We make small toys for a large toy company that reopens our price every year.
For next season it wants a palm-sized, battery-powered running toy in the shape of a rhinoceros beetle, for children of five and over.

1. Volume: 200,000 a year.
2. Cost: no more than €2.00 each at our gate, with cells and without the pack. We expect to be asked for less each year, so don't spend on anything the child won't notice.
3. Size: the pack window takes 115 mm long, 70 mm wide and 40 mm high, horn and legs included.
4. Mass: 40 g at most with cells, because it will fall off tables.
5. Looks: a long forked horn, a domed back and six legs. All six legs must visibly move as it runs. The customer sells it as a robot insect, so some of the works should show.
6. Speed: at least 0.3 m/s on a smooth floor with fresh cells.
7. Supply: 3 V from two LR44 button cells, which the customer already buys (IEC 60086: 11.6 mm across, 5.0 to 5.4 mm high). Any cell in that range must work. A child switches the toy on and off with one finger.
8. Rough play: a child's hand presses on the back with 30 N, sometimes while pushing the toy along the floor. Nothing may break.
9. Collisions: it will run into walls at full speed. Allow 5 N on its foremost point.
10. Safety: EN 71-1 and EN 62115. The cells must be reachable only with a tool, and the fastener must stay with the toy or its battery cover when it is undone.
11. Assembly: on our hand line, with presses and simple jigs. Nothing to adjust by skill.

# The design

**Legs that really run**

The brief asks for 0.3 m/s and six legs that visibly move. The cheapest runner is a vibrating body on bristles, but its legs only tremble and its course wanders. Cranked walking legs look right, but they need a linkage for each leg. I choose legs that turn: each is a shallow dish cut into three hooks, and three cross axles carry one at each end. From the side the hooks look like stepping insect legs.

The axles stand 21.6 mm apart. The outer legs sweep 23.8 mm and the middle pair 25.9 mm, so neighbours would collide in one plane. The middle legs therefore sit about 5.5 mm further out. Each rim has some 60° of hook and then 60° of gap, so I set left and right 60° apart: one side bears while the other passes its gap.

**Torque against speed**

The toy will weigh about 34 g, or 0.33 N. At worst it climbs onto a hook tip 30° ahead of the axle: 0.33 N × 13 mm × sin 30° = 2.1 mN m. A brushed 3 V motor of 8 × 6 × 14.5 mm gives 0.06 mN m at 21,300 rpm, and 0.36 stalled. Two stages at 16.2 to 1 would give only 0.7 mN m at 75% efficiency. Three stages, 24/8 × 36/8 × 36/10 = 48.6 to 1, give 2.2 mN m rated, 13 stalled, and 438 rpm. That is 438/60 × π × 25.9 mm = 0.59 m/s at a full 3 V. I expect sagging cells to take about a third of it, which leaves 0.4.

A worm would save two stages, but it can't be driven backwards, and children push toys along. The gears I choose turn back from the legs.

**One narrow case**

All three axles must turn the same way. One idler between neighbouring axles would need gears of 10.8 mm pitch diameter, and their teeth would go through the floor, which lies 4.1 mm below the axles. Three small idlers in each span fit. I raise every other gear by 2.1 mm, which stretches the centre distance from 5.4 to 5.8 mm and makes room for 11 teeth of module 0.5.

This row runs on the right, between two ribs. Beside it a strip 12 mm wide stays free for the cells, end to end, and for the motor. The motor can't lie across: with shaft and tabs it takes 19.2 mm of about 19.3 between the walls, and it would cut through both ribs. So it lies lengthwise and drives a crown gear. The cells ahead (4.0 g × 11.8 mm) balance the motor behind (2.7 g × 17 mm) about the middle axle.

The last two spur stages run outside the right wall, where they show. At stall the output gear pushes with only 13 / 7.2 = 1.8 N. A child who presses the toy down and pushes it drives that gear from the legs, though: with friction of 0.5 that is up to 30 × 0.5 × 13 / 7.2 = 27 N, enough to hurt a finger in open teeth, and they would catch hair too.

So a fixed guard of clear ABS covers these gears. It follows them in steps and ends 16.9 mm from the middle of the body, while the dish of the middle leg begins at 22.8 mm; only that leg's hub passes through it. The output gear hangs 2.3 mm below the belly, where no wall stands behind it, so a fence on the chassis closes the guard's back there.

**What the price decides**

€2.00 rules out a circuit board, a clutch and separate bushes. The case parts through the axles at z = 0, so the bearings are simply moulded: 2.12 mm bores for 2.0 mm axles. All six idlers are one part with its journals moulded on, which saves six pins. The raised idlers drop into flared slots in the cover, and tongues on the chassis close them.

**A hand on the back**

I let the middle pair take all 30 N, 15 N a leg. On the right the rim touches the floor 18.7 mm outside the wall: 15 × 18.7 = 280 N mm, or 357 MPa in a 2 mm axle. The drag of a push brings that to some 400. Soft wire would bend, so the axles are bolt steel hardened to class 8.8, which yields at 640.

The legs are PA6. Under the hand the middle hooks bend until all six legs bear, and should then spring back.

Pushing while pressing is harder on the gears. All axles turn at one speed, but the middle legs are larger, so the pairs fight each other through the row. With 15 N on an outer pair and friction of 0.5, that is 15 × 0.5 × 11.9 = 89 N mm, or 31 N on a tooth. On a 2.8 mm face with a form factor of 0.35 this gives 63 MPa, against about 65 for acetal. A margin of 3% on guessed friction and load doesn't show that it holds: the row needs wider gears.

**The horn**

Head and horn are one ABS moulding. A wall meets the fork's tip first, some 18 mm above the weakest part of the stem, which is 3.3 wide and 2.8 deep with a 1 mm slot: 5 × 18 = 90 N mm, about 27 MPa against some 40 at yield. The slot keeps the stem from becoming a solid lump that sinks as it cools. The fork's points are rounded.

**How the pieces are made**

At 200,000 a year everything of my own comes from moulds, a header or a stamping die. Chassis, cover and door are clear ABS with 1.1 mm walls, and the guard with 0.8 mm, so the works show; back and head are blue ABS, 1.5 mm thick. Walls and ribs get 0.5° to 1° of draft. The leg moulds open along the axle. The gears are acetal, except the crown gear and the small pinion on its shaft, which are PA6. Pin gates on running faces lie in wells 0.4 mm deep, so that no pip rubs. The axles are cut from wire, grooved and knurled; the nylon hubs creep into two ring grooves at each end and lock there. The cell contacts are stamped spring steel.

Motor, slide switch, capacitor, cells, screws and nut are bought.

**Cells, door and leads**

The contacts press on both ends of the stack. Moulded stops stand 11.3 mm apart, so a stack of 10.0 to 10.8 mm always rests on the leaves and a knock can't flatten them. The door hooks in with a tongue and closes with an M2 screw into a nut staked in the chassis. The screw has a waist, and the door is tapped: undone, the thread hangs between nut and door and can't fall out.

Three leads make one loop from cells to switch to motor, with 100 nF across the motor. All lie in the cover, two of them along its ceiling, and none crosses the parting, so the chassis closes the case as a lid without wires.

**Assembly and service**

The cover lies upside down. In go the contacts and leads, the motor with the crown gear, and the switch. The crown shaft is pressed through from the right, then the compound gear goes on with its headed pin. The row of gears drops in with the axles, the chassis closes it and one short screw holds it. The output gear, the guard and then the legs are pressed on in jigs that set depth and angle; a drop of solvent welds the guard's two pegs into the cover. Back and head sit on pegs, and three long screws from below hold both. Cells and door come last. Only the cells are meant to be changed; legs pressed on for good are part of the price.

**Check**

1. Volume: the processes suit it; the line's pace is to be tested.
2. Cost: not costed; parts, moulds and labour must be priced against the €2.00 before release. One motor without a board, moulded bearings, the common idler and pressed-on legs serve it; the guard adds one small moulding.
3. Size: met, at 102 × 60 × about 35 mm of 115 × 70 × 40.
4. Mass: about 34 g by estimate; to be weighed, and dropped from a table.
5. Looks: met. All six legs are driven, and gears show through the clear guard and the clear case.
6. Speed: 0.4 m/s expected; to be tested.
7. Supply: the contacts reach cells of 5.0 to 5.4 mm, but their force is to be tested; the switch slides 2 mm, and children have to try it with one finger.
8. Hand: the axles hold, at 400 of 640 MPa. The gear row, at 63 of 65, isn't shown to hold until its gears are widened. In the output gear 27 N would mean some 120 MPa; how much of that a push raises against the motor must be worked out. If one pair of hook tips takes everything, I estimate 70 to 85 MPa in the nylon, which yields at some 45 when moist and may set a little: the hooks must be thickened. Then to be tested.
9. Collision: met by calculation, at 27 of some 40 MPa.
10. Safety: tool-only access and a captive screw are met; the guard shuts fingers and locks of hair out of the outer gears; its hold on the cover is to be tested, and the standards' tests are still to be done.
11. Assembly: jigs and stops set every depth and angle; to be tested on the line.

Weak spots still open: with no clutch, a hard twist of one leg against another can strip a tooth; stronger teeth or a slipping hub must prevent it. Round the turning hub, and between its upper edge and the cover, the guard leaves gaps of up to 0.4 mm, where a single hair could still creep in; overlapping lips must close them. And 89 mA is a heavy drain for button cells, so playtime will be short; the customer has yet to say how long it must last.

design.py (build123d, millimetres) builds the pieces and their assembly, and ends with product, the parts list, where each made piece names the folder of its shop programs. Its other words: bodies: what moves as one, the first standing still; joins: how the copies of a body hold; joints: a tree, each at 0 in the pose drawn; holds_by: the pair that keeps a setting, or hand, or load; stops: copies that meet at the end of a range; couples: gears, screws, belts and cables; rolls: how it runs on the floor; cables: drawn only; order: each copy with the way it comes from, and how far; show: about six seconds of the product at work; along: threaded on before the wire is fixed; wobbles: wheels off centre; yearly: how many are made in a year; spec: the ratings, loads, sizes and flows of such a product; turn: leaves its place by turning; drives: what moves each axis. Part 1 of 2:

FILE: design.py
"""Rhinoceros beetle toy: six three-hooked wheel-legs, one motor, two LR44 cells.

Body frame: origin on the middle axle, X forward, Y to the left, Z up. The chassis parts from its cover at Z = 0.
Wheels are built about their own Z, which points to the beetle's right once they are placed.
"""
from functools import cache
from math import acos, atan2, cos, degrees, hypot, pi, radians, sin, tan

from build123d import *


# Stance: the middle legs are the largest, and the weight lies just ahead of them, so the beetle rests on them and on a front leg
RIDE, PITCH, ROLL = 12.32, -2.50, 1.32

# Mouldings
WALL, SKIN, RIB = 1.1, 1.5, 1.0  # clear case, blue covers, ribs
DRAFT, RIB_DRAFT = 1.0, 0.6
LEAD_IN, CORNER_R = 0.3, 0.5
GATE_WELL_D, GATE_WELL = 1.5, 0.4  # a pin gate's pip stays below a running face

# Axles
WHEELBASE = 21.6
AXLE_X = {"front": WHEELBASE, "middle": 0.0, "rear": -WHEELBASE}
AXLE_D, AXLE_BEARING, AXLE_PRESS, HUB_BORE = 2.0, 2.12, 1.94, 1.93
BARB_D, BARB_W, BARB_AT = 1.76, 0.45, (0.8, 1.7)  # ring grooves, from each end of an axle
PIN_D, PIN_BEARING, PIN_PRESS = 1.5, 1.62, 1.45
SLEEVE_D, END_FLOAT = 4.2, 0.15
THRUST_D, THRUST_BORE = 5.4, 3.0

# Legs: Y of the hub's inner end, Y of the dish's datum, size of the dish, side
LEGS = {"right": (13.7, 19.0, 1.0, -1), "left": (13.7, 17.4, 1.0, 1),
        "right middle": (14.8, 24.6, 1.09, -1), "left middle": (12.8, 22.9, 1.09, 1)}
LEG_PHASE = {-1: 26, 1: 86}  # from the top forward to a hook's tip
HUB_D, DISH_FLOOR, BORE_END, HUB_GRIP = 7.6, 0.4, 0.2, 6.0
BUTTON_D, BUTTON_H = 2.9, 0.9
DIMPLE_D, DIMPLE_R, DIMPLE_DEPTH, DIMPLE_ANGLE = 1.4, 2.5, 2.4, -26
HUB_GATE_R = 2.4
DISH_FRONT = [(3.4, DISH_FLOOR), (4.9, 0.9), (6.4, 1.9), (9.0, 4.1), (10.6, 5.7)]  # radius, height
DISH_RIM = [(11.4, 5.8), (11.9, 5.0)]
DISH_BACK = [(11.2, 3.6), (9.2, 1.8), (6.4, -0.1), (HUB_D / 2, -1.8)]
HOOK_BACK = [(-1.2, -13.0), (0.6, -11.8), (2.8, -9.5), (4.2, -6.9), (4.7, -4.5)]
HOOK_THROAT = [(5.1, -4.4), (5.1, -1.0), (5.4, 1.6), (6.3, 2.9), (7.6, 3.2), (8.8, 2.3), (9.5, 0.1), (9.6, -2.3), (9.5, -4.4)]
HOOK_TIP = [(9.7, -5.1), (10.3, -5.5), (13.2, -6.3), (9.5, -14.5)]

# Gears: 20 degree involutes, 24/8 x 36/8 x 36/10 = 48.6 to 1
MODULE, PRESSURE, BACKLASH, SHIFT = 0.4, 20.0, 0.08, 0.35
MOTOR_TEETH, CROWN_TEETH, PINION_TEETH = 8, 24, 8
WHEEL_TEETH, STEP_TEETH, OUTPUT_TEETH = 36, 10, 36
# the row of gears that couples the axles: every other one is raised, which makes room for coarser teeth
TRAIN_MODULE, TRAIN_TEETH, TRAIN_Y, TRAIN_FACE, TRAIN_SLOT, TRAIN_RISE = 0.5, 11, -4.8, 2.8, 3.2, 2.1
TRAIN = [(k * WHEELBASE / 4, TRAIN_RISE * (k % 2)) for k in range(-4, 5)]
AXLE_GEAR_AT, IDLER_AT = TRAIN[::-4], [spot for k, spot in enumerate(TRAIN) if k % 4]
JOURNAL_D, JOURNAL_L, JOURNAL_BEARING, JOURNAL_FLARE = 2.4, 1.0, 2.52, 8
THRUST_BOSS_D, IDLER_BOSS, TRAIN_ROOM_D, AXLE_WELL_D = 3.4, 0.1, 7.15, 3.6
WHEEL_Y, WHEEL_FACE, OUTPUT_Y, OUTPUT_FACE = -11.15, 1.4, -13.2, 1.6  # inner faces
STEP_FACE, WHEEL_GATE_R = 2.5, 4.0
COMPOUND_ANGLE, CROWN_ANGLE = 165, 45  # each from the wheel that it drives
COMPOUND_R, CROWN_R = MODULE * (OUTPUT_TEETH + STEP_TEETH) / 2, MODULE * (WHEEL_TEETH + PINION_TEETH) / 2
COMPOUND_X, COMPOUND_Z = COMPOUND_R * cos(radians(COMPOUND_ANGLE)), COMPOUND_R * sin(radians(COMPOUND_ANGLE))
CROWN_X, CROWN_Z = COMPOUND_X + CROWN_R * cos(radians(CROWN_ANGLE)), COMPOUND_Z + CROWN_R * sin(radians(CROWN_ANGLE))
CROWN_INNER, CROWN_OUTER, CROWN_TIP, CROWN_ROOT, CROWN_WEB = 4.65, 5.45, 1.37, 2.2, 0.9
CROWN_HUB_D, CROWN_GRIP, CROWN_FLOAT, CROWN_PAD_Y, CROWN_PAD_W = 3.3, 4.5, 0.07, 8.5, 4.0
CROWN_SHIM = 0.2  # further end float at the thrust pad, for the swelling of nylon and the scatter of both mouldings
CRADLE_Y, CRADLE_W, CRADLE_PLAY = (-1.95, 3.5, 6.7), 5.4, 0.5
PINION_Y, PINION_FACE, PINION_GRIP, PINION_CAP_D, PINION_L = -11.0, 1.7, 2.0, 2.4, 2.7
GEAR_PIN_D, GEAR_PIN_BEARING, SHANK_D, SHANK_SEAT, SHANK_L, GEAR_PIN_WEB = 1.9, 2.02, 1.3, 1.28, 4.4, 3.0
PIN_HEAD_D, PIN_HEAD_H = 3.0, 0.6
WHEEL_FLOAT = 0.1  # on each side
WHEEL_PAD_Y, GEAR_PIN_Y = WHEEL_Y + WHEEL_FLOAT, WHEEL_Y - WHEEL_FACE - STEP_FACE - WHEEL_FLOAT
# Guard over the gears outside the wall, its two pegs (X, Z), and the fence that closes its back below the case
GUARD_Y, GUARD_T, GUARD_GAP, FENCE_Y, FENCE_W = -10.95, 0.8, 0.35, -10.3, 0.8
GUARD_PEGS, GUARD_PEG_D, GUARD_PEG_SEAT, GUARD_PEG_L, GUARD_LUG_D, GUARD_LUG_H = [(-16.7, 6.9), (7.5, 5.0)], 1.6, 1.57, 3.0, 3.2, 2.0
WHEEL_TIP = MODULE * (WHEEL_TEETH / 2 + 1 - SHIFT)
# what it covers: X, Z, radius, and distance of the outer end from the middle of the body
OUTER_GEARS = [(0, 0, WHEEL_TIP, OUTPUT_FACE - OUTPUT_Y), (COMPOUND_X, COMPOUND_Z, WHEEL_TIP, WHEEL_FACE - WHEEL_Y),
               (COMPOUND_X, COMPOUND_Z, MODULE * (STEP_TEETH / 2 + 0.8 + SHIFT), PIN_HEAD_H - GEAR_PIN_Y),
               (CROWN_X, CROWN_Z, MODULE * (PINION_TEETH / 2 + 0.8 + SHIFT), PINION_L - PINION_Y)]
# The crown shaft runs greased in moulded bores: 0.1 N on 1.5 at 7100 rpm is a PV of 0.04 MPa m/s

# Motor, capacitor and switch
MOTOR_D, MOTOR_FLATS, MOTOR_L, MOTOR_X, MOTOR_Y = 8.0, 6.0, 14.5, -9.9, 2.0
MOTOR_SHAFT_D, MOTOR_SHAFT_L, MOTOR_PINION_FACE, MOTOR_PINION_BORE = 1.0, 3.2, 2.1, 0.99
MOTOR_TAB, CAPACITOR = (1.5, 1.2, 0.3), (1.0, 1.6, 3.2)
SADDLE_X, SADDLE_W, SADDLE_PLAY = (-12.5, -18.5), 6.0, 0.06
LEAD_D, LEAD_Y, LEAD_Z, LEAD_SLOT_W = 0.6, 5.0, 12.0, 1.6  # the leads' way along the cover's ceiling
KEEPER_Y, KEEPER_TOP = 8.7, 6.0
SWITCH_X, SWITCH_BODY, SWITCH_PIN_L, SWITCH_PIN_Z, SWITCH_PIN_PITCH = -27.65, (2.3, 7.0, 3.8), 1.8, 2.6, 2.0
SWITCH_PLAY, SWITCH_RIB_Y, JAW, JAW_LEAD_IN, STOP_TOP = 0.1, 3.45, 1.8, 0.6, 2.0
KNOB_W, KNOB_H, KNOB_Z, KNOB_OUT, KNOB_IN, KNOB_TRAVEL = 2.6, 2.4, 0.5, 3.1, 1.5, 2.0

# Cell bay for two LR44 (IEC 60086: 11.6 across, 5.0 to 5.4 high), contacts and door
CELL_D, CELL_H, CELL_Y, CELL_Z = 11.6, 5.4, 3.8, 1.8
BAY_X, BAY_L = 11.8, 13.4
BAY_REAR, BAY_FRONT = BAY_X - BAY_L / 2, BAY_X + BAY_L / 2
CELL_FACE, CELL_STOP, STOP_RAMP = 2.1, 1.85, (0.9, 1.5)  # from a contact's back: the highest cell, its end stop, and the ramp up to that
SEAT_W, SEAT_SLOT, LEAF_ROOM_W = 8.1, 0.22, 4.6
STRIP_T, STRIP_R, LEAF_W, LEAF_FOOT, LEAF_SPAN, LEAF_ANGLE, LEAF_TIP_L, LEAF_TIP_ANGLE = 0.15, 0.6, 4.2, -2.4, 0.15, 5, 1.3, 35
LEAF_FREE = 12  # degrees: 1.2 of preload a side on the highest cells and 0.8 on the lowest, for 1.8 and 1.2 N
PLATE_W, PLATE_Z, PLATE_BARB, PLATE_BARB_Z, LUG_HOLE, LUG_Z = 6.1, (0.1, 7.6), 0.14, (1.2, 2.4), 1.0, 6.5
MARK_Y, MARK_PITCH, MARK_SIZE, MARK_STROKE, MARK_H = -4.3, 4.4, 2.6, 0.6, 0.2
DOOR_GAP, DOOR_SCREW, DOOR_TAB_W, DOOR_TAB_TOP = 0.15, (-4.6, 2.2), 6.2, -2.6
DOOR_HEAD_D, TONGUE_W, TONGUE_L, TONGUE_TOP, DOOR_RIB_Y, DOOR_RIB_TOP = 4.2, 7.6, 1.2, -2.8, 4.9, -2.4
DOOR_THREAD, DOOR_SCREW_L, WAIST_D, WAIST_L = 2.0, 5.0, 1.5, 3.0  # M2: undone, its thread lies free between the nut and the tapped door
NUT_AF, NUT_H, NUT_SEAT, NUT_BOSS_D = 4.0, 1.6, -0.5, 6.6
LIP_HOLE, LIP_T, COLLAR_HOLE = 3.2, 0.4, 4.8  # the moulded collar is heat-staked into a lip over the nut

# Chassis and cover: left halves of their plans
HALF_W, TAIL_X, NOSE_X = 10.9, -31.2, 27.6
BELLY, KNUCKLE = -5.2, -1.8
FLOOR = BELLY + WALL
RIM_PLAN = [(TAIL_X, 4.9), (-22.1, HALF_W), (0, HALF_W), (3, HALF_W), (19, HALF_W), (23.8, 9.0), (NOSE_X, 5.2)]
KEEL_PLAN = [(-31.1, 4.8), (-23.8, 8.5), (0, 8.5), (3, 10.8), (18.6, 10.8), (22.3, 6.5), (27.5, 2.8)]
COVER_REAR, STEP_X, LOW_ROOF, HIGH_ROOF, ROOF_CHAMFER = -28.9, 4.5, 9.0, 13.5, 1.0
HIGH_PLAN = [(COVER_REAR, 5.8), RIM_PLAN[1], (STEP_X, HALF_W)]
LOW_PLAN = [(0, HALF_W), *RIM_PLAN[4:]]
WINDOW_W = 5.2
# a seam steps along each side of the cover, and a narrow rib rises from its knee: X, Z
SEAM, SEAM_STEP = [(COVER_REAR, 0.6), (-22, 3.5), (0, 3.5), (11.4, 4.0), (11.4, 7.6), (12.2, 7.6), (12.2, 4.0), (19, 2.4), (NOSE_X + 1, 2.3)], 0.15
DECK_PLAN = [(TAIL_X + WALL + 0.1, 4.25), (COVER_REAR + WALL, 5.65)]
CROWN_SLOT_L, CROWN_SLOT_Y = 9.4, (MOTOR_Y - 3.4, MOTOR_Y - 0.9)
TRAIN_RIB_Y = [TRAIN_Y + s * (TRAIN_SLOT + RIB) / 2 for s in (1, -1)]
TRAIN_RIB_X = (-18.6, BAY_FRONT + RIB)
BAY_RIGHT, BAY_LEFT = TRAIN_RIB_Y[0] + RIB / 2, HALF_W - WALL
TAIL_SCREW, TAIL_SCREW_D, TAIL_PILOT, TAIL_SEAT = (-28.1, 0), 1.4, 1.1, -4.0
LEFT_SCREW, RIGHT_SCREW, NOSE_SCREW = (-15.5, 8.2), (13.5, -8.4), (24.6, 0)
SCREW_D, SCREW_PILOT, SCREW_CLEAR, SCREW_RECESS, SCREW_SEAT = 1.7, 1.35, 1.9, 3.5, -3.8
SCREW_SEATS = {TAIL_SCREW: TAIL_SEAT, LEFT_SCREW: -WALL, RIGHT_SCREW: SCREW_SEAT, NOSE_SCREW: SCREW_SEAT}
TAIL_COLUMN_D, COLUMN_D, COLUMN_FOOT, SOCKET_PLAY, PAD_D, PAD_TOP = 3.5, 3.9, -2.8, 0.1, 6.0, -2.0
PEG_D, PEG_H, PEG_HOLE, BOSS_D, LOW_SEAT = 1.9, 3.0, 2.05, 4.0, 9.6
SHELL_PEGS = [(-15.5, 0, HIGH_ROOF), (12.0, 0, LOW_SEAT)]
HEAD_PEGS = [(NOSE_SCREW[0], y, LOW_ROOF) for y in (5.1, -5.1)]

# Back shell: X, half width, top, fullness of each arch
SHELL_BASE, SHELL_FRONT = 6.5, 20.3
SHELL_ROWS = [(-36.3, 0.9, 8.2, 0.5), (-35.95, 3.2, 10.9, 0.5), (-35.1, 5.9, 13.6, 0.5), (-33.4, 9.0, 16.3, 0.5),
              (-30.5, 12.2, 18.5, 0.5), (-26.5, 15.0, 20.0, 0.47), (-21.2, 17.2, 20.5, 0.4), (-15, 18.7, 20.1, 0.35),
              (-8, 19.2, 19.1, 0.3), (-2, 19.1, 18.2, 0.25), (4, 18.5, 17.5, 0.27), (10, 17.2, 17.0, 0.4),
              (16, 15.0, 16.55, 0.6), (22, 12.3, 16.3, 0.78)]
SHELL_ROOM = [(-34.9, 0.8, 8.0, 0.5), (-34.55, 2.8, 10.4, 0.5), (-33.8, 5.1, 12.7, 0.5), (-32.3, 7.9, 15.1, 0.5),
              (-29.7, 10.9, 17.1, 0.5), (-26, 13.6, 18.5, 0.47), (-21, 15.7, 19.0, 0.4), (-15, 17.2, 18.6, 0.35),
              (-8, 17.7, 17.6, 0.3), (-2, 17.6, 16.7, 0.25), (4, 17.0, 16.0, 0.27), (10, 15.6, 15.5, 0.4),
              (16, 13.4, 15.05, 0.6), (23, 10.2, 14.8, 0.8)]
SHELL_RIM = [(-38, 8.8), (-8, 9.6), (25, 8.8)]
SHELL_CORES = (18.4, 15.3)  # tops of the holes over the pegs
SHELL_SCREWS = [(LEFT_SCREW, HIGH_ROOF, 17.7), (RIGHT_SCREW, LOW_SEAT, 14.7)]  # foot of the boss, top of its hole
GROOVE_PLAN, GROOVE_DEPTH, GROOVE_R = [(-20.4, 0.2), (-19.9, 0.6), (3.9, 3.0), (8.8, 7.1), (11.1, 6.2), (4.4, 0)], 0.55, 0.3

# Head: X, half width, shoulder, top, flare of each section
HEAD_BASE = -3.0
HEAD_ROWS = [(13, 12.4, 13.2, 18.3, 0), (17, 12.4, 13.2, 18.3, 0), (21, 12.4, 13.3, 18.35, 0), (24.5, 12.0, 13.6, 18.4, 0),
             (27, 10.9, 14.4, 18.45, 0), (30, 8.6, 15.9, 18.55, 0), (33, 6.0, 17.2, 18.65, 0), (35.2, 4.6, 17.7, 18.7, 0),
             (38.4, 3.4, 18.0, 18.9, 0), (41.5, 2.75, 18.3, 19.2, 0), (45.5, 2.35, 19.2, 20.1, 0), (50, 2.1, 20.8, 21.8, 0.2),
             (54, 1.9, 22.7, 23.7, 1.3), (58, 1.7, 24.3, 25.3, 3.1), (62, 1.6, 25.0, 26.0, 4.2), (66, 1.55, 25.0, 26.0, 4.4),
             (70, 1.55, 25.0, 26.0, 4.4)]
CHEEK_EDGE = [(24.3, 10.4), (25.6, 8.5), (27.4, 6.7), (29.5, 4.8), (30.8, 2.9), (31.4, 1.2), (32.3, 0.5)]
HORN_UNDER = [(35, 0.6), (39, 0.8), (43.3, 0.7), (47.5, 0.8), (51.8, 1.5), (57.2, 3.1), (60.9, 5.2), (63.4, 7.5), (64.8, 10.0),
              (65.5, 12.7), (65.9, 17.0), (66.0, 24.7)]
HORN_OVER = [(64.0, 24.7), (63.5, 18.0), (63.0, 12.7), (61.9, 10.0), (59.9, 8.0), (57.3, 6.5), (53.6, 5.3), (49.6, 4.9), (45.4, 5.3),
             (41.5, 6.6), (38.4, 8.6), (36.4, 10.9), (35.4, 13.2), (35.1, 15.9), (35.2, 19.1)]
FIN_UNDER = [(35.9, 20.7), (37.5, 21.9), (41, 22.6)]
FIN_TOP = [(20, 17.4), (23, 18.2), (28.2, 19.4), (32, 21.0), (34.6, 22.2), (37.5, 23.4), (40.5, 23.6)]
FIN_PLAN, FIN_NOTCH, FIN_NOTCH_R = [(20, 2.2), (29.5, 1.8), (39.4, 2.15)], 0.8, 2.0
HORN_SLOT = [(33.5, 20), (33.7, 13), (35.1, 10), (37.5, 7.4), (40.9, 5.2), (45.2, 3.8), (49.6, 3.4), (53.9, 3.9), (57.9, 5.1),
             (60.8, 6.8), (63.1, 9.2), (64.4, 12.2), (64.9, 15.3)]
HORN_SLOT_W = 1.0  # a thinner blade of steel would break
FIN_CORE = [(29, 16), (33.3, 16), (33.3, 20.1), (29, 18.3)]
HEAD_RIB_X, HEAD_RIB_FOOT = (21.0, 29.2), 6.4
NAPE = [(14.9, 0), (17.2, 1.7), (19.9, 4.2), (22.1, 8.0), (24.3, 11.8), (25.2, 14)]
FORK_X, FORK_R = (62, 68), 0.35
FORK_TOP = [(7.0, 22.0), (5.15, 23.9), (4.3, 23.9), (3.0, 22.6), (2.35, 23.9), (1.7, 23.9), (0.9, 21.5), (0.3, 21.0)]


def slope(angle):
    return tan(radians(angle))


def both_sides(half):
    """A whole plan, anticlockwise, from its left half."""
    return [(x, -y) for x, y in half] + [(x, y) for x, y in half[::-1] if y]


def inset(points, by):
    """An anticlockwise polygon with all its sides moved inward."""
    moved = []
    for before, point, after in zip(points[-1:] + points[:-1], points, points[1:] + points[:1]):
        a, b = (Vector(p[1] - q[1], q[0] - p[0]).normalized() for p, q in ((before, point), (point, after)))
        corner = Vector(point) + (a + b) * (by / (1 + a.dot(b)))
        moved.append((corner.X, corner.Y))
    return moved


def polygon(points, plane=Plane.XY):
    with BuildSketch(plane) as sketch:
        with BuildLine():
            Polyline(points, close=True)
        make_face()
    return sketch.sketch


def storeys(levels):
    """A faceted solid through (half plan, Z, inset) levels."""
    with BuildPart() as solid:
        loft([polygon(inset(both_sides(plan), by), Plane.XY.offset(z)) for plan, z, by in levels], ruled=True)
    return solid.part


def prism(corners, tip, root, draft=RIB_DRAFT):
    """A drafted prism that has this anticlockwise plan at its tip and grows toward its root."""
    with BuildPart() as solid:
        loft([polygon(corners, Plane.XY.offset(tip)),
              polygon(inset(corners, -abs(root - tip) * slope(draft)), Plane.XY.offset(root))], ruled=True)
    return solid.part


def rib(xs, ys, tip, root, draft=RIB_DRAFT):
    return prism([(xs[0], ys[0]), (xs[1], ys[0]), (xs[1], ys[1]), (xs[0], ys[1])], tip, root, draft)


def slab(points, ys):
    """An outline in X and Z, drawn out along Y."""
    with BuildPart() as solid:
        extrude(polygon(points, Plane.XZ.offset(-sum(ys) / 2)), amount=abs(ys[1] - ys[0]) / 2, both=True)
    return solid.part


def span(middle, size):
    return middle - size / 2, middle + size / 2


def boss(at, d, tip, root, draft=RIB_DRAFT, lead_in=0.0):
    """A round boss or core pin, d across at its tip and drafted toward its root."""
    way = 1 if root > tip else -1
    side = [(d / 2 - lead_in, tip), (d / 2, tip + way * lead_in)] if lead_in else [(d / 2, tip)]
    with BuildPart() as solid:
        revolve(polygon([(0, tip), *side, (d / 2 + abs(root - tip) * slope(draft), root), (0, root)], Plane.XZ), Axis.Z)
    return solid.part.moved(Location((at[0], at[1], 0)))


def bore(at, d, mouth, end, lead_in=LEAD_IN):
    """A straight hole along Z with a lead-in at its mouth."""
    way = 1 if end > mouth else -1
    with BuildPart() as solid:
        revolve(polygon([(0, mouth), (d / 2 + lead_in * 0.6, mouth), (d / 2, mouth + way * lead_in), (d / 2, end), (0, end)], Plane.XZ), Axis.Z)
    return solid.part.moved(Location((at[0], at[1], 0)))


def gate_well(r, face, d=GATE_WELL_D):
    """The well for a pin gate, at radius r in a face that looks down."""
    return boss((r, 0), d, face + GATE_WELL, face, 10 if r else 30)


def across(x, z, d, ys):
    """A cylinder along Y."""
    with BuildPart(Plane.XZ.offset(-sum(ys) / 2)) as solid:
        with Locations((x, z)):
            Cylinder(d / 2, abs(ys[1] - ys[0]))
    return solid.part


def motor_section(play=0.0):
    """The motor's can, whose flats key it in its cradle."""
    with BuildSketch() as section:
        Circle((MOTOR_D + play) / 2)
        Rectangle(MOTOR_FLATS + play, 2 * MOTOR_D, mode=Mode.INTERSECT)
    return section.sketch


def motor_seat():
    with BuildPart() as seat:
        extrude(Plane((SADDLE_X[1] - RIB, MOTOR_Y, CROWN_Z), (0, 0, 1), (1, 0, 0)) * motor_section(SADDLE_PLAY), amount=SADDLE_X[0] - SADDLE_X[1] + 2 * RIB)
    return seat.part


def sleeves(side):
    """The halves of the axle sleeves that lie above (1) or below (-1) the parting."""
    with BuildPart() as halves:
        for name in ("front", "rear"):
            add(across(AXLE_X[name], 0, SLEEVE_D, span(0, 2 * (LEGS["left"][0] - END_FLOAT))))
        add(across(0, 0, SLEEVE_D, (0, LEGS["left middle"][0] - END_FLOAT)))
        # the output gear's thrust face: half a ring, clear of the compound gear behind it
        add(split(across(0, 0, THRUST_D, (OUTPUT_Y + END_FLOAT, 0)), Plane.YZ, mode=Mode.PRIVATE))
        split(bisect_by=Plane.XY, keep=Keep.TOP if side > 0 else Keep.BOTTOM)
    return halves.part


def axle_seats():
    """The axles' bores, as long as their sleeves. The thrust ring stands clear of the middle axle."""
    outer, middle = span(0, 2 * (LEGS["left"][0] - END_FLOAT)), (-HALF_W, LEGS["left middle"][0] - END_FLOAT)
    return [*(across(x, 0, AXLE_BEARING, middle if name == "middle" else outer) for name, x in AXLE_X.items()),
            across(0, 0, THRUST_BORE, (OUTPUT_Y + END_FLOAT, -HALF_W))]


def bearings():
    """The split bores of the axles and idlers, and room for the front gear in the narrowing nose."""
    return [*axle_seats(),
            *(across(x, z, JOURNAL_BEARING, span(TRAIN_Y, TRAIN_SLOT + 2 * RIB + 0.3)) for x, z in IDLER_AT if not z),
            across(AXLE_X["front"], 0, TRAIN_ROOM_D, (TRAIN_Y - TRAIN_SLOT / 2, TRAIN_Y))]


def funnel(x, play, top, ys):
    """The flared slot that leads a raised idler's journal into the cover or, with play, the tongue of the chassis that closes it."""
    foot, neck = (JOURNAL_BEARING / 2 - play + (TRAIN_RISE - z) * slope(JOURNAL_FLARE) for z in (0, top))
    return slab([(x - foot, 0), (x + foot, 0), (x + neck, top), (x - neck, top)], ys)


def raised_bores():
    return [across(x, z, JOURNAL_BEARING, span(TRAIN_Y, TRAIN_SLOT + 2 * RIB + 0.3)) for x, z in IDLER_AT if z]


# ---------------------------------------------------------------- case

def hull(depth):
    """The tub, at this depth below its outside."""
    return storeys([(KEEL_PLAN, BELLY + depth, depth), (RIM_PLAN, KNUCKLE + 0.4 * depth, depth - KNUCKLE * slope(DRAFT)), (RIM_PLAN, 0, depth)])


def rounded(room, *levels):
    """The inside of a case half, with the corners of its floors or ceilings rounded."""
    with BuildPart() as solid:
        add(room)
        fillet([edge for z in levels for edge in solid.edges().filter_by(Plane.XY).filter_by_position(Axis.Z, *span(z, 0.01))], CORNER_R)
    return solid.part


def door_tab(gap, bottom, top):
    """The door's screw tab, or with a gap its recess."""
    with BuildPart() as tab:
        with BuildSketch(Plane.XY.offset(bottom)):
            with Locations(DOOR_SCREW):
                Circle(DOOR_TAB_W / 2 + gap)
                Rectangle(BAY_REAR + DOOR_GAP + gap - DOOR_SCREW[0], DOOR_TAB_W + 2 * gap, align=(Align.MIN, Align.CENTER))
        extrude(amount=top - bottom, taper=DRAFT)
    return tab.part


def belly_recesses():
    """What is sunk into the chassis from below: the door's opening, its tab and tongue, and the screw heads."""
    return [rib((BAY_REAR + 0.05, BAY_FRONT - 0.05), (BAY_RIGHT + 0.05, BAY_LEFT - 0.1), FLOOR + CORNER_R + 0.1, BELLY, 0),
            door_tab(DOOR_GAP, BELLY, DOOR_TAB_TOP),
            rib((BAY_FRONT - 0.2, BAY_FRONT + RIB + 0.1), span(DOOR_SCREW[1], TONGUE_W + 2 * DOOR_GAP), TONGUE_TOP + DOOR_GAP, BELLY, DRAFT),
            *(boss(at, SCREW_RECESS, seat, BELLY) for at, seat in SCREW_SEATS.items())]


def polarity_marks():
    """Raised beside the cell bay: minus, a cell's outline with its button to the rear, and plus."""
    with BuildPart() as marks:
        with BuildSketch(Plane.XY.offset(BELLY - MARK_H)):
            with Locations([(BAY_X + side * MARK_PITCH, MARK_Y) for side in (1, -1)]):
                Rectangle(MARK_SIZE, MARK_STROKE)
            with Locations((BAY_X + MARK_PITCH, MARK_Y)):
                Rectangle(MARK_STROKE, MARK_SIZE)
            with Locations((BAY_X - MARK_SIZE / 2, MARK_Y)):
                Rectangle(2 * MARK_STROKE, MARK_SIZE - 2 * MARK_STROKE)
            with Locations((BAY_X, MARK_Y)):
                Rectangle(MARK_SIZE, MARK_SIZE)
                Rectangle(MARK_SIZE - 2 * MARK_STROKE, MARK_SIZE - 2 * MARK_STROKE, mode=Mode.SUBTRACT)
        extrude(amount=MARK_H)
    return marks.part


def make_chassis(staked=True):
    root, tab_roof, nut_top = FLOOR - 0.2, DOOR_TAB_TOP + RIB, NUT_SEAT + NUT_H
    switch_front, switch_side = SWITCH_X + SWITCH_BODY[0], SWITCH_BODY[1] / 2 + SWITCH_PLAY
    with BuildPart() as fittings:
        for y in TRAIN_RIB_Y:
            add(rib(TRAIN_RIB_X, span(y, RIB), 0, root))
        for x in (BAY_REAR - RIB / 2, BAY_FRONT + RIB / 2, *SADDLE_X):
            add(rib(span(x, RIB), (TRAIN_RIB_Y[0], HALF_W), 0, root))
        add(rib((SADDLE_X[1], SADDLE_X[0]), (LEFT_SCREW[1] - PAD_D / 2, HALF_W), 0, root))
        add(rib(span(RIGHT_SCREW[0], PAD_D), (-HALF_W, TRAIN_RIB_Y[1]), COLUMN_FOOT, root))
        add(boss(RIGHT_SCREW, COLUMN_D, 0, root))
        add(rib((DOOR_SCREW[0], BAY_REAR - RIB / 2), (TRAIN_RIB_Y[0], DOOR_SCREW[1] + DOOR_TAB_W / 2 + WALL + DOOR_GAP), tab_roof, root))
        add(boss(DOOR_SCREW, DOOR_TAB_W + 2 * (WALL + DOOR_GAP) - 0.1, tab_roof, root))
        add(boss(NOSE_SCREW, PAD_D, PAD_TOP, root))
        add(bore(NOSE_SCREW, COLUMN_D + SOCKET_PLAY, PAD_TOP, COLUMN_FOOT), mode=Mode.SUBTRACT)  # the socket's lead-in stays in the pad
        add(rib((TAIL_X, switch_front - RIB / 2), span(0, PAD_D), PAD_TOP, root))
        add(hull(WALL / 2), mode=Mode.INTERSECT)
    with BuildPart() as chassis:
        add(hull(0))
        add(sleeves(-1))
        add(rounded(hull(WALL), FLOOR), mode=Mode.SUBTRACT)
        add(fittings.part)
        add(polarity_marks())
        add(gear_fence())
        # the bay's end walls shut the contacts in. They are notched for the leaves; the rear notch and the door's recess let a fingernail in
        for x in (BAY_REAR - RIB / 2, BAY_FRONT + RIB / 2):
            add(rib(span(x, RIB + 0.2), span(CELL_Y, LEAF_ROOM_W + 0.2), TONGUE_TOP, 0.1), mode=Mode.SUBTRACT)
            add(rib(span(x, RIB - 0.1), span(KEEPER_Y, RIB), KEEPER_TOP, 0, 0.5))  # keeps the red lead up in the bay's corner
        # tongues that close the raised idlers' bearings
        for x, z in IDLER_AT:
            for y in TRAIN_RIB_Y if z else ():
                add(funnel(x, 0.05, z - 0.7, span(y, RIB)))
        # posts under the motor's flat
        for x in SADDLE_X:
            add(rib(span(x, RIB), span(MOTOR_Y, SADDLE_W), CROWN_Z - (MOTOR_FLATS + SADDLE_PLAY) / 2, root))
        # the switch's seat, notched for the tail column, and the stop ahead of it, whose ramp pushes the switch home and clear of the rear gear
        stop = switch_front + SWITCH_PLAY
        add(rib((switch_front - RIB, switch_front - 0.1), span(0, 2 * switch_side + JAW), 0, root))
        add(rib((TAIL_SCREW[0], TAIL_SCREW[0] + TAIL_COLUMN_D / 2 + LEAD_IN), span(0, TAIL_COLUMN_D), PAD_TOP, 0.1), mode=Mode.SUBTRACT)
        add(rib((switch_front - RIB / 2, switch_front + RIB / 2), span(0, WINDOW_W - RIB), 0, root))
        add(rib((stop, stop + RIB), span(0, WINDOW_W), STOP_TOP, root))
        add(slab([(stop - 0.05, STOP_TOP / 2 - 0.1), (stop + JAW_LEAD_IN, STOP_TOP), (stop - 0.05, STOP_TOP)], span(0, WINDOW_W + 1)), mode=Mode.SUBTRACT)
        # pocket for the door's ISO 4032 M2 nut, with its lip or, as moulded, its collar
        hole = LIP_HOLE if staked else COLLAR_HOLE
        add(boss(DOOR_SCREW, NUT_BOSS_D, nut_top, tab_roof))
        with BuildSketch(Plane.XY.offset(NUT_SEAT)):
            with Locations(DOOR_SCREW):
                RegularPolygon((NUT_AF + 0.1) / 2, 6, major_radius=False, rotation=30)
        extrude(amount=NUT_H, mode=Mode.SUBTRACT)
        with BuildSketch(Plane.XY.offset(nut_top)):
            with Locations(DOOR_SCREW):
                Circle(NUT_BOSS_D / 2)
                Circle(hole / 2, mode=Mode.SUBTRACT)
        extrude(amount=LIP_T * (NUT_BOSS_D ** 2 - LIP_HOLE ** 2) / (NUT_BOSS_D ** 2 - hole ** 2))
        add(boss(DOOR_SCREW, DOOR_THREAD + 0.3, BELLY, 0, 0), mode=Mode.SUBTRACT)
        # sockets that locate the cover's columns, and screw holes. The front socket runs on up the nose wall, drafted like its column
        add(bore(TAIL_SCREW, TAIL_COLUMN_D + SOCKET_PLAY, PAD_TOP, COLUMN_FOOT), mode=Mode.SUBTRACT)
        add(boss(NOSE_SCREW, COLUMN_D + SOCKET_PLAY, COLUMN_FOOT, 0), mode=Mode.SUBTRACT)
        for at in SCREW_SEATS:
            add(boss(at, TAIL_SCREW_D + 0.2 if at == TAIL_SCREW else SCREW_CLEAR, BELLY, 0), mode=Mode.SUBTRACT)
        for cut in belly_recesses() + bearings() + raised_bores():
            add(cut, mode=Mode.SUBTRACT)
    return chassis.part


def hood(depth, set_in=0.0):
    """The cover's two storeys, at this depth below its outside; the sides may be set in further."""
    edge = ROOF_CHAMFER - 0.6 * depth
    with BuildPart() as solid:
        for plan, roof in ((HIGH_PLAN, HIGH_ROOF), (LOW_PLAN, LOW_ROOF)):
            eaves = roof - depth - edge
            lean = depth + eaves * slope(DRAFT)
            add(storeys([(plan, 0, depth + set_in), (plan, eaves + set_in, lean + set_in), (plan, roof - depth, lean + edge)]))
    return solid.part


def belt():
    """The cover's foot, which stands proud up to the seam."""
    with BuildPart() as solid:
        add(hood(0))
        add(slab([(COVER_REAR - 1, -1), (SEAM[-1][0], -1), *SEAM[::-1], (COVER_REAR - 1, SEAM[0][1])], span(0, 4 * HALF_W)), mode=Mode.INTERSECT)
    return solid.part


def cover_openings():
    """What is sunk into the cover from above: the switch window, the slot over the crown wheel and the three long screws' holes."""
    return [rib((TAIL_X, TAIL_SCREW[0] + TAIL_COLUMN_D / 2 + 0.1), span(0, WINDOW_W), 0, HIGH_ROOF + 1, DRAFT),
            rib(span(CROWN_X, CROWN_SLOT_L), CROWN_SLOT_Y, HIGH_ROOF - WALL - 0.1, HIGH_ROOF + 1, DRAFT),
            *(boss(at, SCREW_CLEAR, 0, seat + 1) for at, seat, _ in SHELL_SCREWS), boss(NOSE_SCREW, SCREW_CLEAR, COLUMN_FOOT, LOW_ROOF + 1)]


def wall_y(z):
    """Half the cover's width at this height, above the seam."""
    return HALF_W - SEAM_STEP - z * slope(DRAFT)


def side_hole(x, z, d, face, end, lead_in):
    """A side core's pin, from outside the case to Y = end. Its cone makes the lead-in at the face."""
    side = 1 if face > 0 else -1
    depth, cone = abs(face - end), d / 2 + 0.6 * (lead_in + 1)
    profile = [(0, -4), (cone, -4), (cone, -1), (d / 2, lead_in), (d / 2, depth), (0, depth)]
    with BuildPart() as pin:
        revolve(polygon(profile, Plane.XZ), Axis.Z)
    return Plane((x, face, z), (0, 0, 1), (0, -side, 0)) * pin.part


def side_holes(side):
    """The crown shaft's bearings and, on the right (-1), the seats of the gear pin and of the guard's pegs."""
    if side > 0:
        return [side_hole(CROWN_X, CROWN_Z, PIN_BEARING, wall_y(CROWN_Z), CROWN_PAD_Y - 0.5, LEAD_IN)]
    return [side_hole(CROWN_X, CROWN_Z, PIN_BEARING, -wall_y(CROWN_Z), BAY_RIGHT + 0.15, LEAD_IN),
            side_hole(COMPOUND_X, COMPOUND_Z, SHANK_SEAT, WHEEL_PAD_Y, TRAIN_Y - TRAIN_SLOT / 2 + 0.5, LEAD_IN / 2),
            *(side_hole(x, z, GUARD_PEG_SEAT, -wall_y(z), GUARD_Y + GUARD_PEG_L + 0.25, LEAD_IN) for x, z in GUARD_PEGS)]


def contact_places():
    """The backs of the minus and plus contacts, each with its X toward the cells."""
    return [Pos(BAY_X, CELL_Y, 0) * Rot(0, 0, turn) * Pos(-CELL_H - CELL_FACE, 0, 0) for turn in (0, 180)]


def contact_seat():
    """Two slotted pillars: they back a contact's plate and grip its edges, and their faces stop the cells before the leaf is overbent."""
    foot, top = STOP_RAMP
    with BuildPart() as seat:
        add(rib((-RIB, CELL_STOP - 0.05), span(0, SEAT_W), 0, HIGH_ROOF))
        add(slab([(foot, 0), (CELL_STOP, 0), (CELL_STOP, top)], span(0, SEAT_W + 1)), mode=Mode.SUBTRACT)
        add(rib((0, 2 * CELL_STOP), span(0, LEAF_ROOM_W), PLATE_Z[1], 0), mode=Mode.SUBTRACT)
        add(rib((0, SEAT_SLOT), span(0, PLATE_W + 0.1), PLATE_Z[1], 0), mode=Mode.SUBTRACT)
        add(rib((-LEAD_IN, SEAT_SLOT + 0.1), span(0, PLATE_W + 2 * LEAD_IN), 0, LEAD_IN / 2, -30), mode=Mode.SUBTRACT)
        add(rib((-2 * RIB, RIB), span(0, LEAD_SLOT_W), PLATE_Z[1], 0), mode=Mode.SUBTRACT)
    return seat.part


def make_cover(side_cored=True):
    motor_rear, switch_front, jaw_y = MOTOR_X - MOTOR_L - 0.1, SWITCH_X + SWITCH_BODY[0], SWITCH_BODY[1] / 2 + SWITCH_PLAY
    jaw = [(COVER_REAR, jaw_y), (switch_front - JAW_LEAD_IN, jaw_y), (switch_front, jaw_y + JAW_LEAD_IN), (switch_front, jaw_y + JAW), (COVER_REAR, jaw_y + JAW)]
    with BuildPart() as fittings:
        # motor saddles, slotted for the leads, and the motor's front stop
        for x in SADDLE_X:
            add(rib(span(x, RIB), (TRAIN_RIB_Y[0], HALF_W), CROWN_Z + 0.2, HIGH_ROOF))
            add(rib(span(x, 2 * RIB), span(LEAD_Y, LEAD_SLOT_W - 0.1), HIGH_ROOF, CROWN_Z), mode=Mode.SUBTRACT)
        add(motor_seat(), mode=Mode.SUBTRACT)
        add(rib((MOTOR_X + 0.1, MOTOR_X + 0.1 + RIB), span(MOTOR_Y, 4), CROWN_Z + 2.3, HIGH_ROOF))
        # cradles that hold the crown gear until its shaft is in, and fence the leads; its thrust pad
        for y in CRADLE_Y:
            add(rib(span(CROWN_X, CRADLE_W), span(y, RIB), CROWN_Z + 0.3, HIGH_ROOF))
        add(across(CROWN_X, CROWN_Z, CROWN_HUB_D + CRADLE_PLAY, (TRAIN_RIB_Y[0], CROWN_PAD_Y)), mode=Mode.SUBTRACT)
        add(rib(span(CROWN_X, CROWN_PAD_W), (CROWN_PAD_Y, HALF_W), CROWN_Z - CROWN_PAD_W / 2, HIGH_ROOF))
        for y in TRAIN_RIB_Y:
            add(rib(TRAIN_RIB_X, span(y, RIB), 0, HIGH_ROOF))
        # the switch slides in between two jaws, on two ribs, the left of which is also the motor's rear stop
        for side in (1, -1):
            add(rib((COVER_REAR, motor_rear - 0.1), span(side * SWITCH_RIB_Y, RIB), SWITCH_BODY[2] + SWITCH_PLAY, HIGH_ROOF))
            add(prism([(x, side * y) for x, y in jaw[::side]], 0, HIGH_ROOF))
        for place in contact_places():
            add(place * contact_seat())
        # webs for the gear pin and the guard's pegs, and the screw columns, tied to the walls
        add(rib(span(COMPOUND_X, GEAR_PIN_WEB), (-HALF_W, TRAIN_RIB_Y[1]), 0, HIGH_ROOF))
        for x, z in GUARD_PEGS:
            add(rib(span(x, GUARD_LUG_D), (-HALF_W, TRAIN_RIB_Y[1]), z - GUARD_LUG_D / 2, HIGH_ROOF))
        for at in (LEFT_SCREW, RIGHT_SCREW):
            add(boss(at, COLUMN_D - 0.1, 0, HIGH_ROOF))
        add(rib((NOSE_SCREW[0], NOSE_X), span(0, RIB), 0, HIGH_ROOF))
        for x, z in IDLER_AT:
            if z:
                add(funnel(x, 0, z, span(TRAIN_Y, TRAIN_SLOT + 2 * RIB + 0.3)), mode=Mode.SUBTRACT)
        add(hood(WALL / 2), mode=Mode.INTERSECT)
    with BuildPart() as cover:
        add(hood(0, SEAM_STEP))
        add(belt())
        add(sleeves(1))
        add(rounded(hood(WALL), HIGH_ROOF - WALL, LOW_ROOF - WALL), mode=Mode.SUBTRACT)
        add(fittings.part)
        # pad that the compound gear runs on, clear of the wall and its seam
        add(rib(span(COMPOUND_X, THRUST_BOSS_D), (WHEEL_PAD_Y + 0.02, -HALF_W + WALL / 2), COMPOUND_Z + THRUST_BOSS_D / 2, 0))
        # deck that closes the tail under the switch knob
        add(storeys([(DECK_PLAN, -WALL, WALL * slope(DRAFT)), (DECK_PLAN, 0, 0)]))
        add(boss(TAIL_SCREW, TAIL_COLUMN_D - 0.02, COLUMN_FOOT, 0, lead_in=LEAD_IN))
        add(boss(NOSE_SCREW, COLUMN_D - 0.02, COLUMN_FOOT, LOW_ROOF - WALL / 2, lead_in=LEAD_IN))
        # seats for the back shell's front bosses, and the pegs
        for at in (RIGHT_SCREW, SHELL_PEGS[1][:2]):
            add(boss(at, COLUMN_D, LOW_SEAT, LOW_ROOF - WALL + 0.1))
        for x, y, z in SHELL_PEGS + HEAD_PEGS:
            add(boss((x, y), PEG_D, z + PEG_H, z, 0, LEAD_IN))
        add(bore(TAIL_SCREW, TAIL_PILOT, COLUMN_FOOT, 0, 0.2), mode=Mode.SUBTRACT)
        for cut in cover_openings() + bearings() + raised_bores() + (side_holes(1) + side_holes(-1) if side_cored else []):
            add(cut, mode=Mode.SUBTRACT)
    return cover.part


def door_head_recess():
    return boss(DOOR_SCREW, DOOR_HEAD_D, DOOR_TAB_TOP - RIB, BELLY)


def make_battery_door(hole=DOOR_THREAD):
    tip, under = BAY_FRONT + RIB + TONGUE_L, FLOOR + 0.05
    tongue = [(BAY_FRONT - 0.9, BELLY), (BAY_FRONT + 0.55, BELLY), (BAY_FRONT + 0.6, under - LEAD_IN), (BAY_FRONT + 0.6 + LEAD_IN, under), (tip, under),
              (tip - LEAD_IN, TONGUE_TOP), (BAY_FRONT + 0.3, TONGUE_TOP), (BAY_FRONT - 0.9, FLOOR)]
    with BuildPart() as door:
        add(rib((BAY_REAR + 0.05 + DOOR_GAP, BAY_FRONT - 0.05 - 2 * DOOR_GAP), (BAY_RIGHT + 0.05 + DOOR_GAP, BAY_LEFT - 0.1 - DOOR_GAP), FLOOR, BELLY))
        add(door_tab(0, BELLY, DOOR_TAB_TOP))
        add(rib((BAY_REAR, BAY_REAR + 1), span(DOOR_SCREW[1], DOOR_TAB_W - 0.2), FLOOR, BELLY, 0))
        for side in (1, -1):  # ribs beside the cells, which carry them in a fall
            add(rib((BAY_REAR + 0.6, BAY_FRONT - 1.6), span(CELL_Y + side * DOOR_RIB_Y, RIB), DOOR_RIB_TOP, FLOOR))
        add(slab(tongue, span(DOOR_SCREW[1], TONGUE_W)))
        add(rib((DOOR_SCREW[0] + DOOR_HEAD_D / 2 + WALL, BAY_REAR - RIB), span(DOOR_SCREW[1], DOOR_TAB_W - 2 * WALL - 0.1), FLOOR, DOOR_TAB_TOP), mode=Mode.SUBTRACT)
        add(door_head_recess(), mode=Mode.SUBTRACT)
        add(boss(DOOR_SCREW, hole, BELLY, 0, 0), mode=Mode.SUBTRACT)
    return door.part


def gear_fence():
    """Hangs from the chassis behind the outer gears, where they reach below its wall."""
    reach = WHEEL_TIP + GUARD_GAP + GUARD_T
    with BuildPart() as fence:
        for x, z in ((0, 0), (COMPOUND_X, COMPOUND_Z)):
            add(across(x, z, 2 * reach, (GUARD_Y, 2 - HALF_W)))
        add(rib((COMPOUND_X - reach, reach), span(FENCE_Y, FENCE_W), -reach - 0.2, KNUCKLE), mode=Mode.INTERSECT)
    return fence.part


def gear_room(gap):
    """The outer gears' room, with this gap round them. Like a wheel's, its Z points to the right."""
    with BuildPart() as room:
        for x, z, r, end in OUTER_GEARS:
            add(boss((x, z), 2 * (r + gap), end + gap, -GUARD_Y))
    return room.part


def make_gear_guard():
    """A stepped tray over the outer gears, with a hole for the middle leg's hub. Its pegs are pressed into the cover."""
    hub_end = OUTPUT_FACE - OUTPUT_Y
    with BuildPart() as guard:
        add(gear_room(GUARD_GAP + GUARD_T))
        for spot in GUARD_PEGS:
            add(boss(spot, GUARD_LUG_D, GUARD_LUG_H - GUARD_Y, -GUARD_Y))
        add(gear_room(GUARD_GAP), mode=Mode.SUBTRACT)
        add(boss((0, 0), HUB_D + 2 * GUARD_GAP, hub_end, hub_end + 2), mode=Mode.SUBTRACT)
        for spot in GUARD_PEGS:
            add(boss(spot, GUARD_PEG_D, -GUARD_Y - GUARD_PEG_L, 0.1 - GUARD_Y, 0, LEAD_IN))
    return guard.part


# ---------------------------------------------------------------- covers

def arch(x, half, foot, top, full):
    """Poles of a smooth arch across X, from left to right: fullness 0 is an ellipse, 1 has a flat top."""
    rise, reach = 0.63 + 0.44 * full, 0.52 + 0.48 * full
    left = [(1, 0), (1, rise), (reach, 1.6 - rise / 2)]
    return [(x, half * u, foot + (top - foot) * v) for u, v in left + [(-u, v) for u, v in left[::-1]]]


def dome(rows):
    sections = []
    for x, half, top, full in rows:
        poles = arch(x, half, SHELL_BASE, top, full)
        sections.append(Face(Wire([Edge.make_bezier(*poles), Edge.make_line(poles[-1], poles[0])])))
    with BuildPart() as solid:
        loft(sections)
    return solid.part


@cache
def shell_skin():
    """The back's outside, with its round-edged Y-shaped groove and its front edge."""
    with BuildPart() as groove:
        extrude(polygon(both_sides(GROOVE_PLAN), Plane.XY.offset(HIGH_ROOF)), amount=10, dir=(0, 0, 1))
        add(dome(SHELL_ROWS).moved(Location((0, 0, -GROOVE_DEPTH))), mode=Mode.SUBTRACT)
    with BuildPart() as skin:
        add(dome(SHELL_ROWS))
        split(bisect_by=Plane((SHELL_FRONT, 0, SHELL_BASE), z_dir=(1, 0, slope(2 * DRAFT))), keep=Keep.BOTTOM)
        add(groove.part, mode=Mode.SUBTRACT)
        fillet(skin.faces().sort_by(SortBy.AREA)[-1].inner_wires()[0].edges(), GROOVE_R)
    return skin.part


def below_rim():
    with BuildPart() as solid:
        with BuildSketch(Plane.XZ):
            with BuildLine():
                rim = ThreePointArc(SHELL_RIM)
                Polyline(rim @ 1, (SHELL_RIM[2][0], 0), (SHELL_RIM[0][0], 0), rim @ 0)
            make_face()
        extrude(amount=30, both=True)
    return solid.part


@cache
def shell_room():
    """The hollow under the back, round the bosses for the cover's two pegs and for two screws."""
    with BuildPart() as room:
        add(dome(SHELL_ROOM))
        for x, y, z in SHELL_PEGS:
            add(boss((x, y), BOSS_D, z, 22), mode=Mode.SUBTRACT)
        for at, foot, top in SHELL_SCREWS:
            add(boss(at, BOSS_D, foot, 22), mode=Mode.SUBTRACT)
            add(bore(at, SCREW_PILOT, foot, top))
        for (x, y, z), top in zip(SHELL_PEGS, SHELL_CORES):
            add(bore((x, y), PEG_HOLE, z, z + PEG_H + 0.5))
            add(boss((x, y), PEG_HOLE - 0.2, top, z + PEG_H))
    return room.part


def make_back_shell():
    with BuildPart() as shell:
        add(shell_skin())
        add(shell_room(), mode=Mode.SUBTRACT)
        add(below_rim(), mode=Mode.SUBTRACT)
    return shell.part

def head_loft(rows, lean=0.0):
    """Upright cheeks under a flat arch, which narrow into the horn and flare into its fork."""
    sections = []
    for x, half, shoulder, top, flare in rows:
        side = [(half + (flare if t == 1 else 0), HEAD_BASE + t * (shoulder - HEAD_BASE)) for t in (0, 0.45, 0.69, 0.76, 0.79, 1)]
        left = [(x, y + (12 - z) * lean, z) for y, z in side]
        right = [(x, -y, z) for x, y, z in left[::-1]]
        sections.append(Face(Wire([Edge.make_bezier(*left), Edge.make_bezier(*arch(x, left[-1][1], shoulder, top, 1)),
                                   Edge.make_bezier(*right), Edge.make_line(right[-1], left[0])])))
    with BuildPart() as solid:
        loft(sections)
    return solid.part


def head_profile(y):
    """The head's outline from the side, drawn in toward each cheek for draft."""
    back = [(FIN_UNDER[-1][0], 28), (12, 28), (12, 11)]
    points = inset(CHEEK_EDGE + HORN_UNDER + HORN_OVER + FIN_UNDER + back, abs(y) * slope(RIB_DRAFT))
    chin, tip, root = len(CHEEK_EDGE), len(CHEEK_EDGE + HORN_UNDER), len(CHEEK_EDGE + HORN_UNDER + HORN_OVER)
    fin = root + len(FIN_UNDER)
    with BuildSketch(Plane.XZ.offset(-y)) as profile:
        with BuildLine():
            Spline(points[:chin])
            Spline(points[chin - 1:tip])
            Line(points[tip - 1], points[tip])
            Spline(points[tip:root])
            Spline(points[root - 1:fin])
            Polyline(*points[fin - 1:], points[0])
        make_face()
    return profile.sketch


def head_fittings(top):
    """The bosses for two pegs and the nose screw, and the ribs that stand on the cover and reach down over its nose."""
    with BuildPart() as fittings:
        add(rib(HEAD_RIB_X, span(0, RIB), HEAD_RIB_FOOT, top))
        add(rib((0, NOSE_X), span(0, BOSS_D), 0, LOW_ROOF, 0), mode=Mode.SUBTRACT)
        add(rib(span(NOSE_SCREW[0], RIB), (HEAD_PEGS[1][1], HEAD_PEGS[0][1]), LOW_ROOF, top))
        for x, y, z in (*HEAD_PEGS, (*NOSE_SCREW, LOW_ROOF)):
            add(boss((x, y), BOSS_D, z, top))
    return fittings.part


@cache
def head_skin():
    """The head's outside with both horns, before they are forked and it is hollowed."""
    with BuildPart() as fin:
        with BuildSketch(Plane.XZ):
            with BuildLine():
                ridge = Spline(FIN_TOP)
                Polyline(ridge @ 1, (FIN_TOP[-1][0], 17), (FIN_TOP[0][0], 17), ridge @ 0)
            make_face()
        extrude(amount=3, both=True)
        with BuildSketch():
            with BuildLine():
                left, right = ThreePointArc(FIN_PLAN), ThreePointArc([(x, -y) for x, y in FIN_PLAN])
                Line(left @ 0, right @ 0)
                Line(left @ 1, right @ 1)
            make_face()
        extrude(amount=30, mode=Mode.INTERSECT)
    with BuildPart() as skin:
        add(head_loft(HEAD_ROWS))
        add(fin.part)
        loft([head_profile(y) for y in (-14, 0, 14)], ruled=True, mode=Mode.INTERSECT)
        with BuildSketch():
            with BuildLine():
                left, right = Spline(NAPE), Spline([(x, -y) for x, y in NAPE])
                Polyline(left @ 1, (10, NAPE[-1][1]), (10, -NAPE[-1][1]), right @ 1)
            make_face()
        extrude(amount=30, mode=Mode.SUBTRACT)
        add(head_fittings(HIGH_ROOF))
    return skin.part


@cache
def head_room():
    """The hollow of the head, which runs out as a slot under the horn, round its bosses and ribs."""
    rows = []
    for before, (x, half, shoulder, top, _), after in zip(HEAD_ROWS[:1] + HEAD_ROWS, HEAD_ROWS, HEAD_ROWS[1:] + HEAD_ROWS[-1:]):
        steep = hypot(1, (after[1] - before[1]) / (after[0] - before[0]))
        rows.append((x, max(half - SKIN * steep, HORN_SLOT_W / 2), min(shoulder - 0.8, top - SKIN - 0.8), top - SKIN, 0))
    with BuildPart() as room:
        add(head_loft(rows, slope(RIB_DRAFT)))
        with BuildSketch(Plane.XZ):
            with BuildLine():
                Line(HORN_SLOT[:2])
                ceiling = Spline(HORN_SLOT[1:])
                Polyline(ceiling @ 1, (FORK_X[1], HORN_SLOT[-1][1]), (FORK_X[1], -2), (14, -2), (14, HORN_SLOT[0][1]), HORN_SLOT[0])
            make_face()
        extrude(amount=14, both=True, mode=Mode.INTERSECT)
        extrude(polygon(FIN_CORE, Plane.XZ), amount=RIB / 2, both=True)
        add(head_fittings(20), mode=Mode.SUBTRACT)
        for x, y, z in HEAD_PEGS:
            add(bore((x, y), PEG_HOLE, z, z + PEG_H + 0.5))
            add(boss((x, y), PEG_HOLE - 0.2, z + 7, z + PEG_H))
        add(bore(NOSE_SCREW, SCREW_PILOT, LOW_ROOF, LOW_ROOF + 8))
    return room.part


def horn_notches():
    """What forks the two horns, and rounds the long horn's four points."""
    comb = [(-y, z) for y, z in FORK_TOP] + FORK_TOP[::-1]
    with BuildPart() as notches:
        with BuildSketch(Plane.YZ.offset(FORK_X[0])) as section:
            add(polygon([*comb, (7.2, 32), (-7.2, 32)]))
            fillet(section.vertices().filter_by_position(Axis.Y, *span(FORK_TOP[1][1], 0.1)), FORK_R)
        extrude(amount=FORK_X[1] - FORK_X[0], dir=(1, 0, 0))
        add(boss((FIN_PLAN[-1][0] - FIN_NOTCH + FIN_NOTCH_R, 0), 2 * FIN_NOTCH_R, 21.5, 32))
    return notches.part


def make_head():
    with BuildPart() as head:
        add(head_skin())
        add(head_room(), mode=Mode.SUBTRACT)
        add(horn_notches(), mode=Mode.SUBTRACT)
    return head.part


# ---------------------------------------------------------------- legs

def grown(r, size):
    """A radius of a larger leg, which grows outward from the same hub."""
    edge = DISH_RIM[1][0]
    return r + max(r - HUB_D / 2, 0) * edge * (size - 1) / (edge - HUB_D / 2)


def dish_points(points, size):
    return [(grown(r, size), z) for r, z in points]


def hook_points(points, size, side):
    return [Vector(-side * u, v).normalized() * grown(hypot(u, v), size) for u, v in points]


def leg(kind):
    """A dish on a hub, with three hooks cut out of it. One hook's tip points along Y."""
    hub_y, dish_y, size, side = LEGS[kind]
    front, rim, back = (dish_points(points, size) for points in (DISH_FRONT, DISH_RIM, DISH_BACK))
    hub_end, hub_r = hub_y - dish_y, HUB_D / 2 - (dish_y - hub_y + DISH_BACK[-1][1]) * slope(RIB_DRAFT)
    hook_back, throat, tip = (hook_points(points, size, side) for points in (HOOK_BACK, HOOK_THROAT, HOOK_TIP))
    with BuildSketch(Plane.XY.offset(-3)) as gap:
        with BuildLine():
            Spline(hook_back)
            Line(hook_back[-1], throat[0])
            Spline(throat)
            ThreePointArc(throat[-1], tip[0], tip[1])
            Polyline(*tip[1:], hook_back[0])
        make_face()
    with BuildPart() as wheel:
        with BuildSketch(Plane.XZ):
            with BuildLine():
                RadiusArc((0, DISH_FLOOR + BUTTON_H), (BUTTON_D / 2, DISH_FLOOR), (BUTTON_D ** 2 / 4 + BUTTON_H ** 2) / (2 * BUTTON_H))
                Line((BUTTON_D / 2, DISH_FLOOR), front[0])
                Spline(front)
                ThreePointArc(front[-1], *rim)
                Spline(rim[1], *back)
                Polyline(back[-1], (hub_r, hub_end + LEAD_IN), (hub_r - LEAD_IN, hub_end), (0, hub_end), (0, DISH_FLOOR + BUTTON_H))
            make_face()
        revolve(axis=Axis.Z)
        for turn in (0, 120, 240):
            extrude(gap.sketch.rotate(Axis.Z, turn), amount=10, dir=(0, 0, 1), mode=Mode.SUBTRACT)
            angle = radians(turn + DIMPLE_ANGLE + LEG_PHASE[-1] - LEG_PHASE[side])
            at = (-side * DIMPLE_R * sin(angle), DIMPLE_R * cos(angle))
            add(boss(at, DIMPLE_D, DISH_FLOOR - DIMPLE_DEPTH, DISH_FLOOR + 0.2), mode=Mode.SUBTRACT)
        add(gate_well(HUB_GATE_R, hub_end), mode=Mode.SUBTRACT)
        seat = max(hub_end, BORE_END - HUB_GRIP)
        add(bore((0, 0), HUB_BORE, seat, BORE_END), mode=Mode.SUBTRACT)
        if seat > hub_end:  # a long hub grips only in its depth
            add(boss((0, 0), HUB_BORE + 1.2 * LEAD_IN, seat, hub_end), mode=Mode.SUBTRACT)
    return wheel.part


def make_right_leg():
    return leg("right")


def make_left_leg():
    return leg("left")


def make_right_middle_leg():
    return leg("right middle")


def make_left_middle_leg():
    return leg("left middle")


# ---------------------------------------------------------------- gears and shafts

def involute(angle):
    return tan(angle) - angle


def half_tooth(teeth, shift, r, module=MODULE):
    """Half the angle that a tooth spans at radius r."""
    pitch_r, pressure = module * teeth / 2, radians(PRESSURE)
    thickness = module * (pi / 2 + 2 * shift * tan(pressure)) - BACKLASH / 2
    return thickness / (2 * pitch_r) + involute(pressure) - involute(acos(min(pitch_r * cos(pressure) / r, 1)))


def spur(teeth, shift, z=0.0, module=MODULE):
    """The outline of a spur gear with one tooth along X and round roots. Tips of small pinions are cut back to leave a land."""
    pitch_r, addendum = module * teeth / 2, 0.8 if teeth <= 10 else 0.95 if teeth <= 12 else 1
    root, tip = pitch_r + module * (shift - 1.25), pitch_r + module * (shift + addendum)
    toe = root + 0.25 * module
    foot = max(pitch_r * cos(radians(PRESSURE)), toe)
    with BuildSketch(Plane.XY.offset(z)) as outline:
        with BuildLine():
            for k in range(teeth):
                def flank(r, hand, tooth=k):
                    angle = 2 * pi * tooth / teeth + hand * half_tooth(teeth, shift, r, module)
                    return r * cos(angle), r * sin(angle)
                for hand in (-1, 1):
                    ThreePointArc([flank(r, hand) for r in (foot, (foot + tip) / 2, tip)])
                    if foot > toe:
                        Line(flank(toe, hand), flank(foot, hand))
                Line(flank(tip, -1), flank(tip, 1))
                ThreePointArc(flank(toe, 1), flank(root, 0, k + 0.5), flank(toe, -1, k + 1))
        make_face()
    return outline.sketch


def make_axle_gear():
    with BuildPart() as gear:
        extrude(spur(TRAIN_TEETH, SHIFT, module=TRAIN_MODULE), amount=TRAIN_FACE, dir=(0, 0, 1))
        add(gate_well(0, 0, AXLE_WELL_D), mode=Mode.SUBTRACT)
        add(bore((0, 0), AXLE_PRESS, TRAIN_FACE, 0, 0.2), mode=Mode.SUBTRACT)
    return gear.part
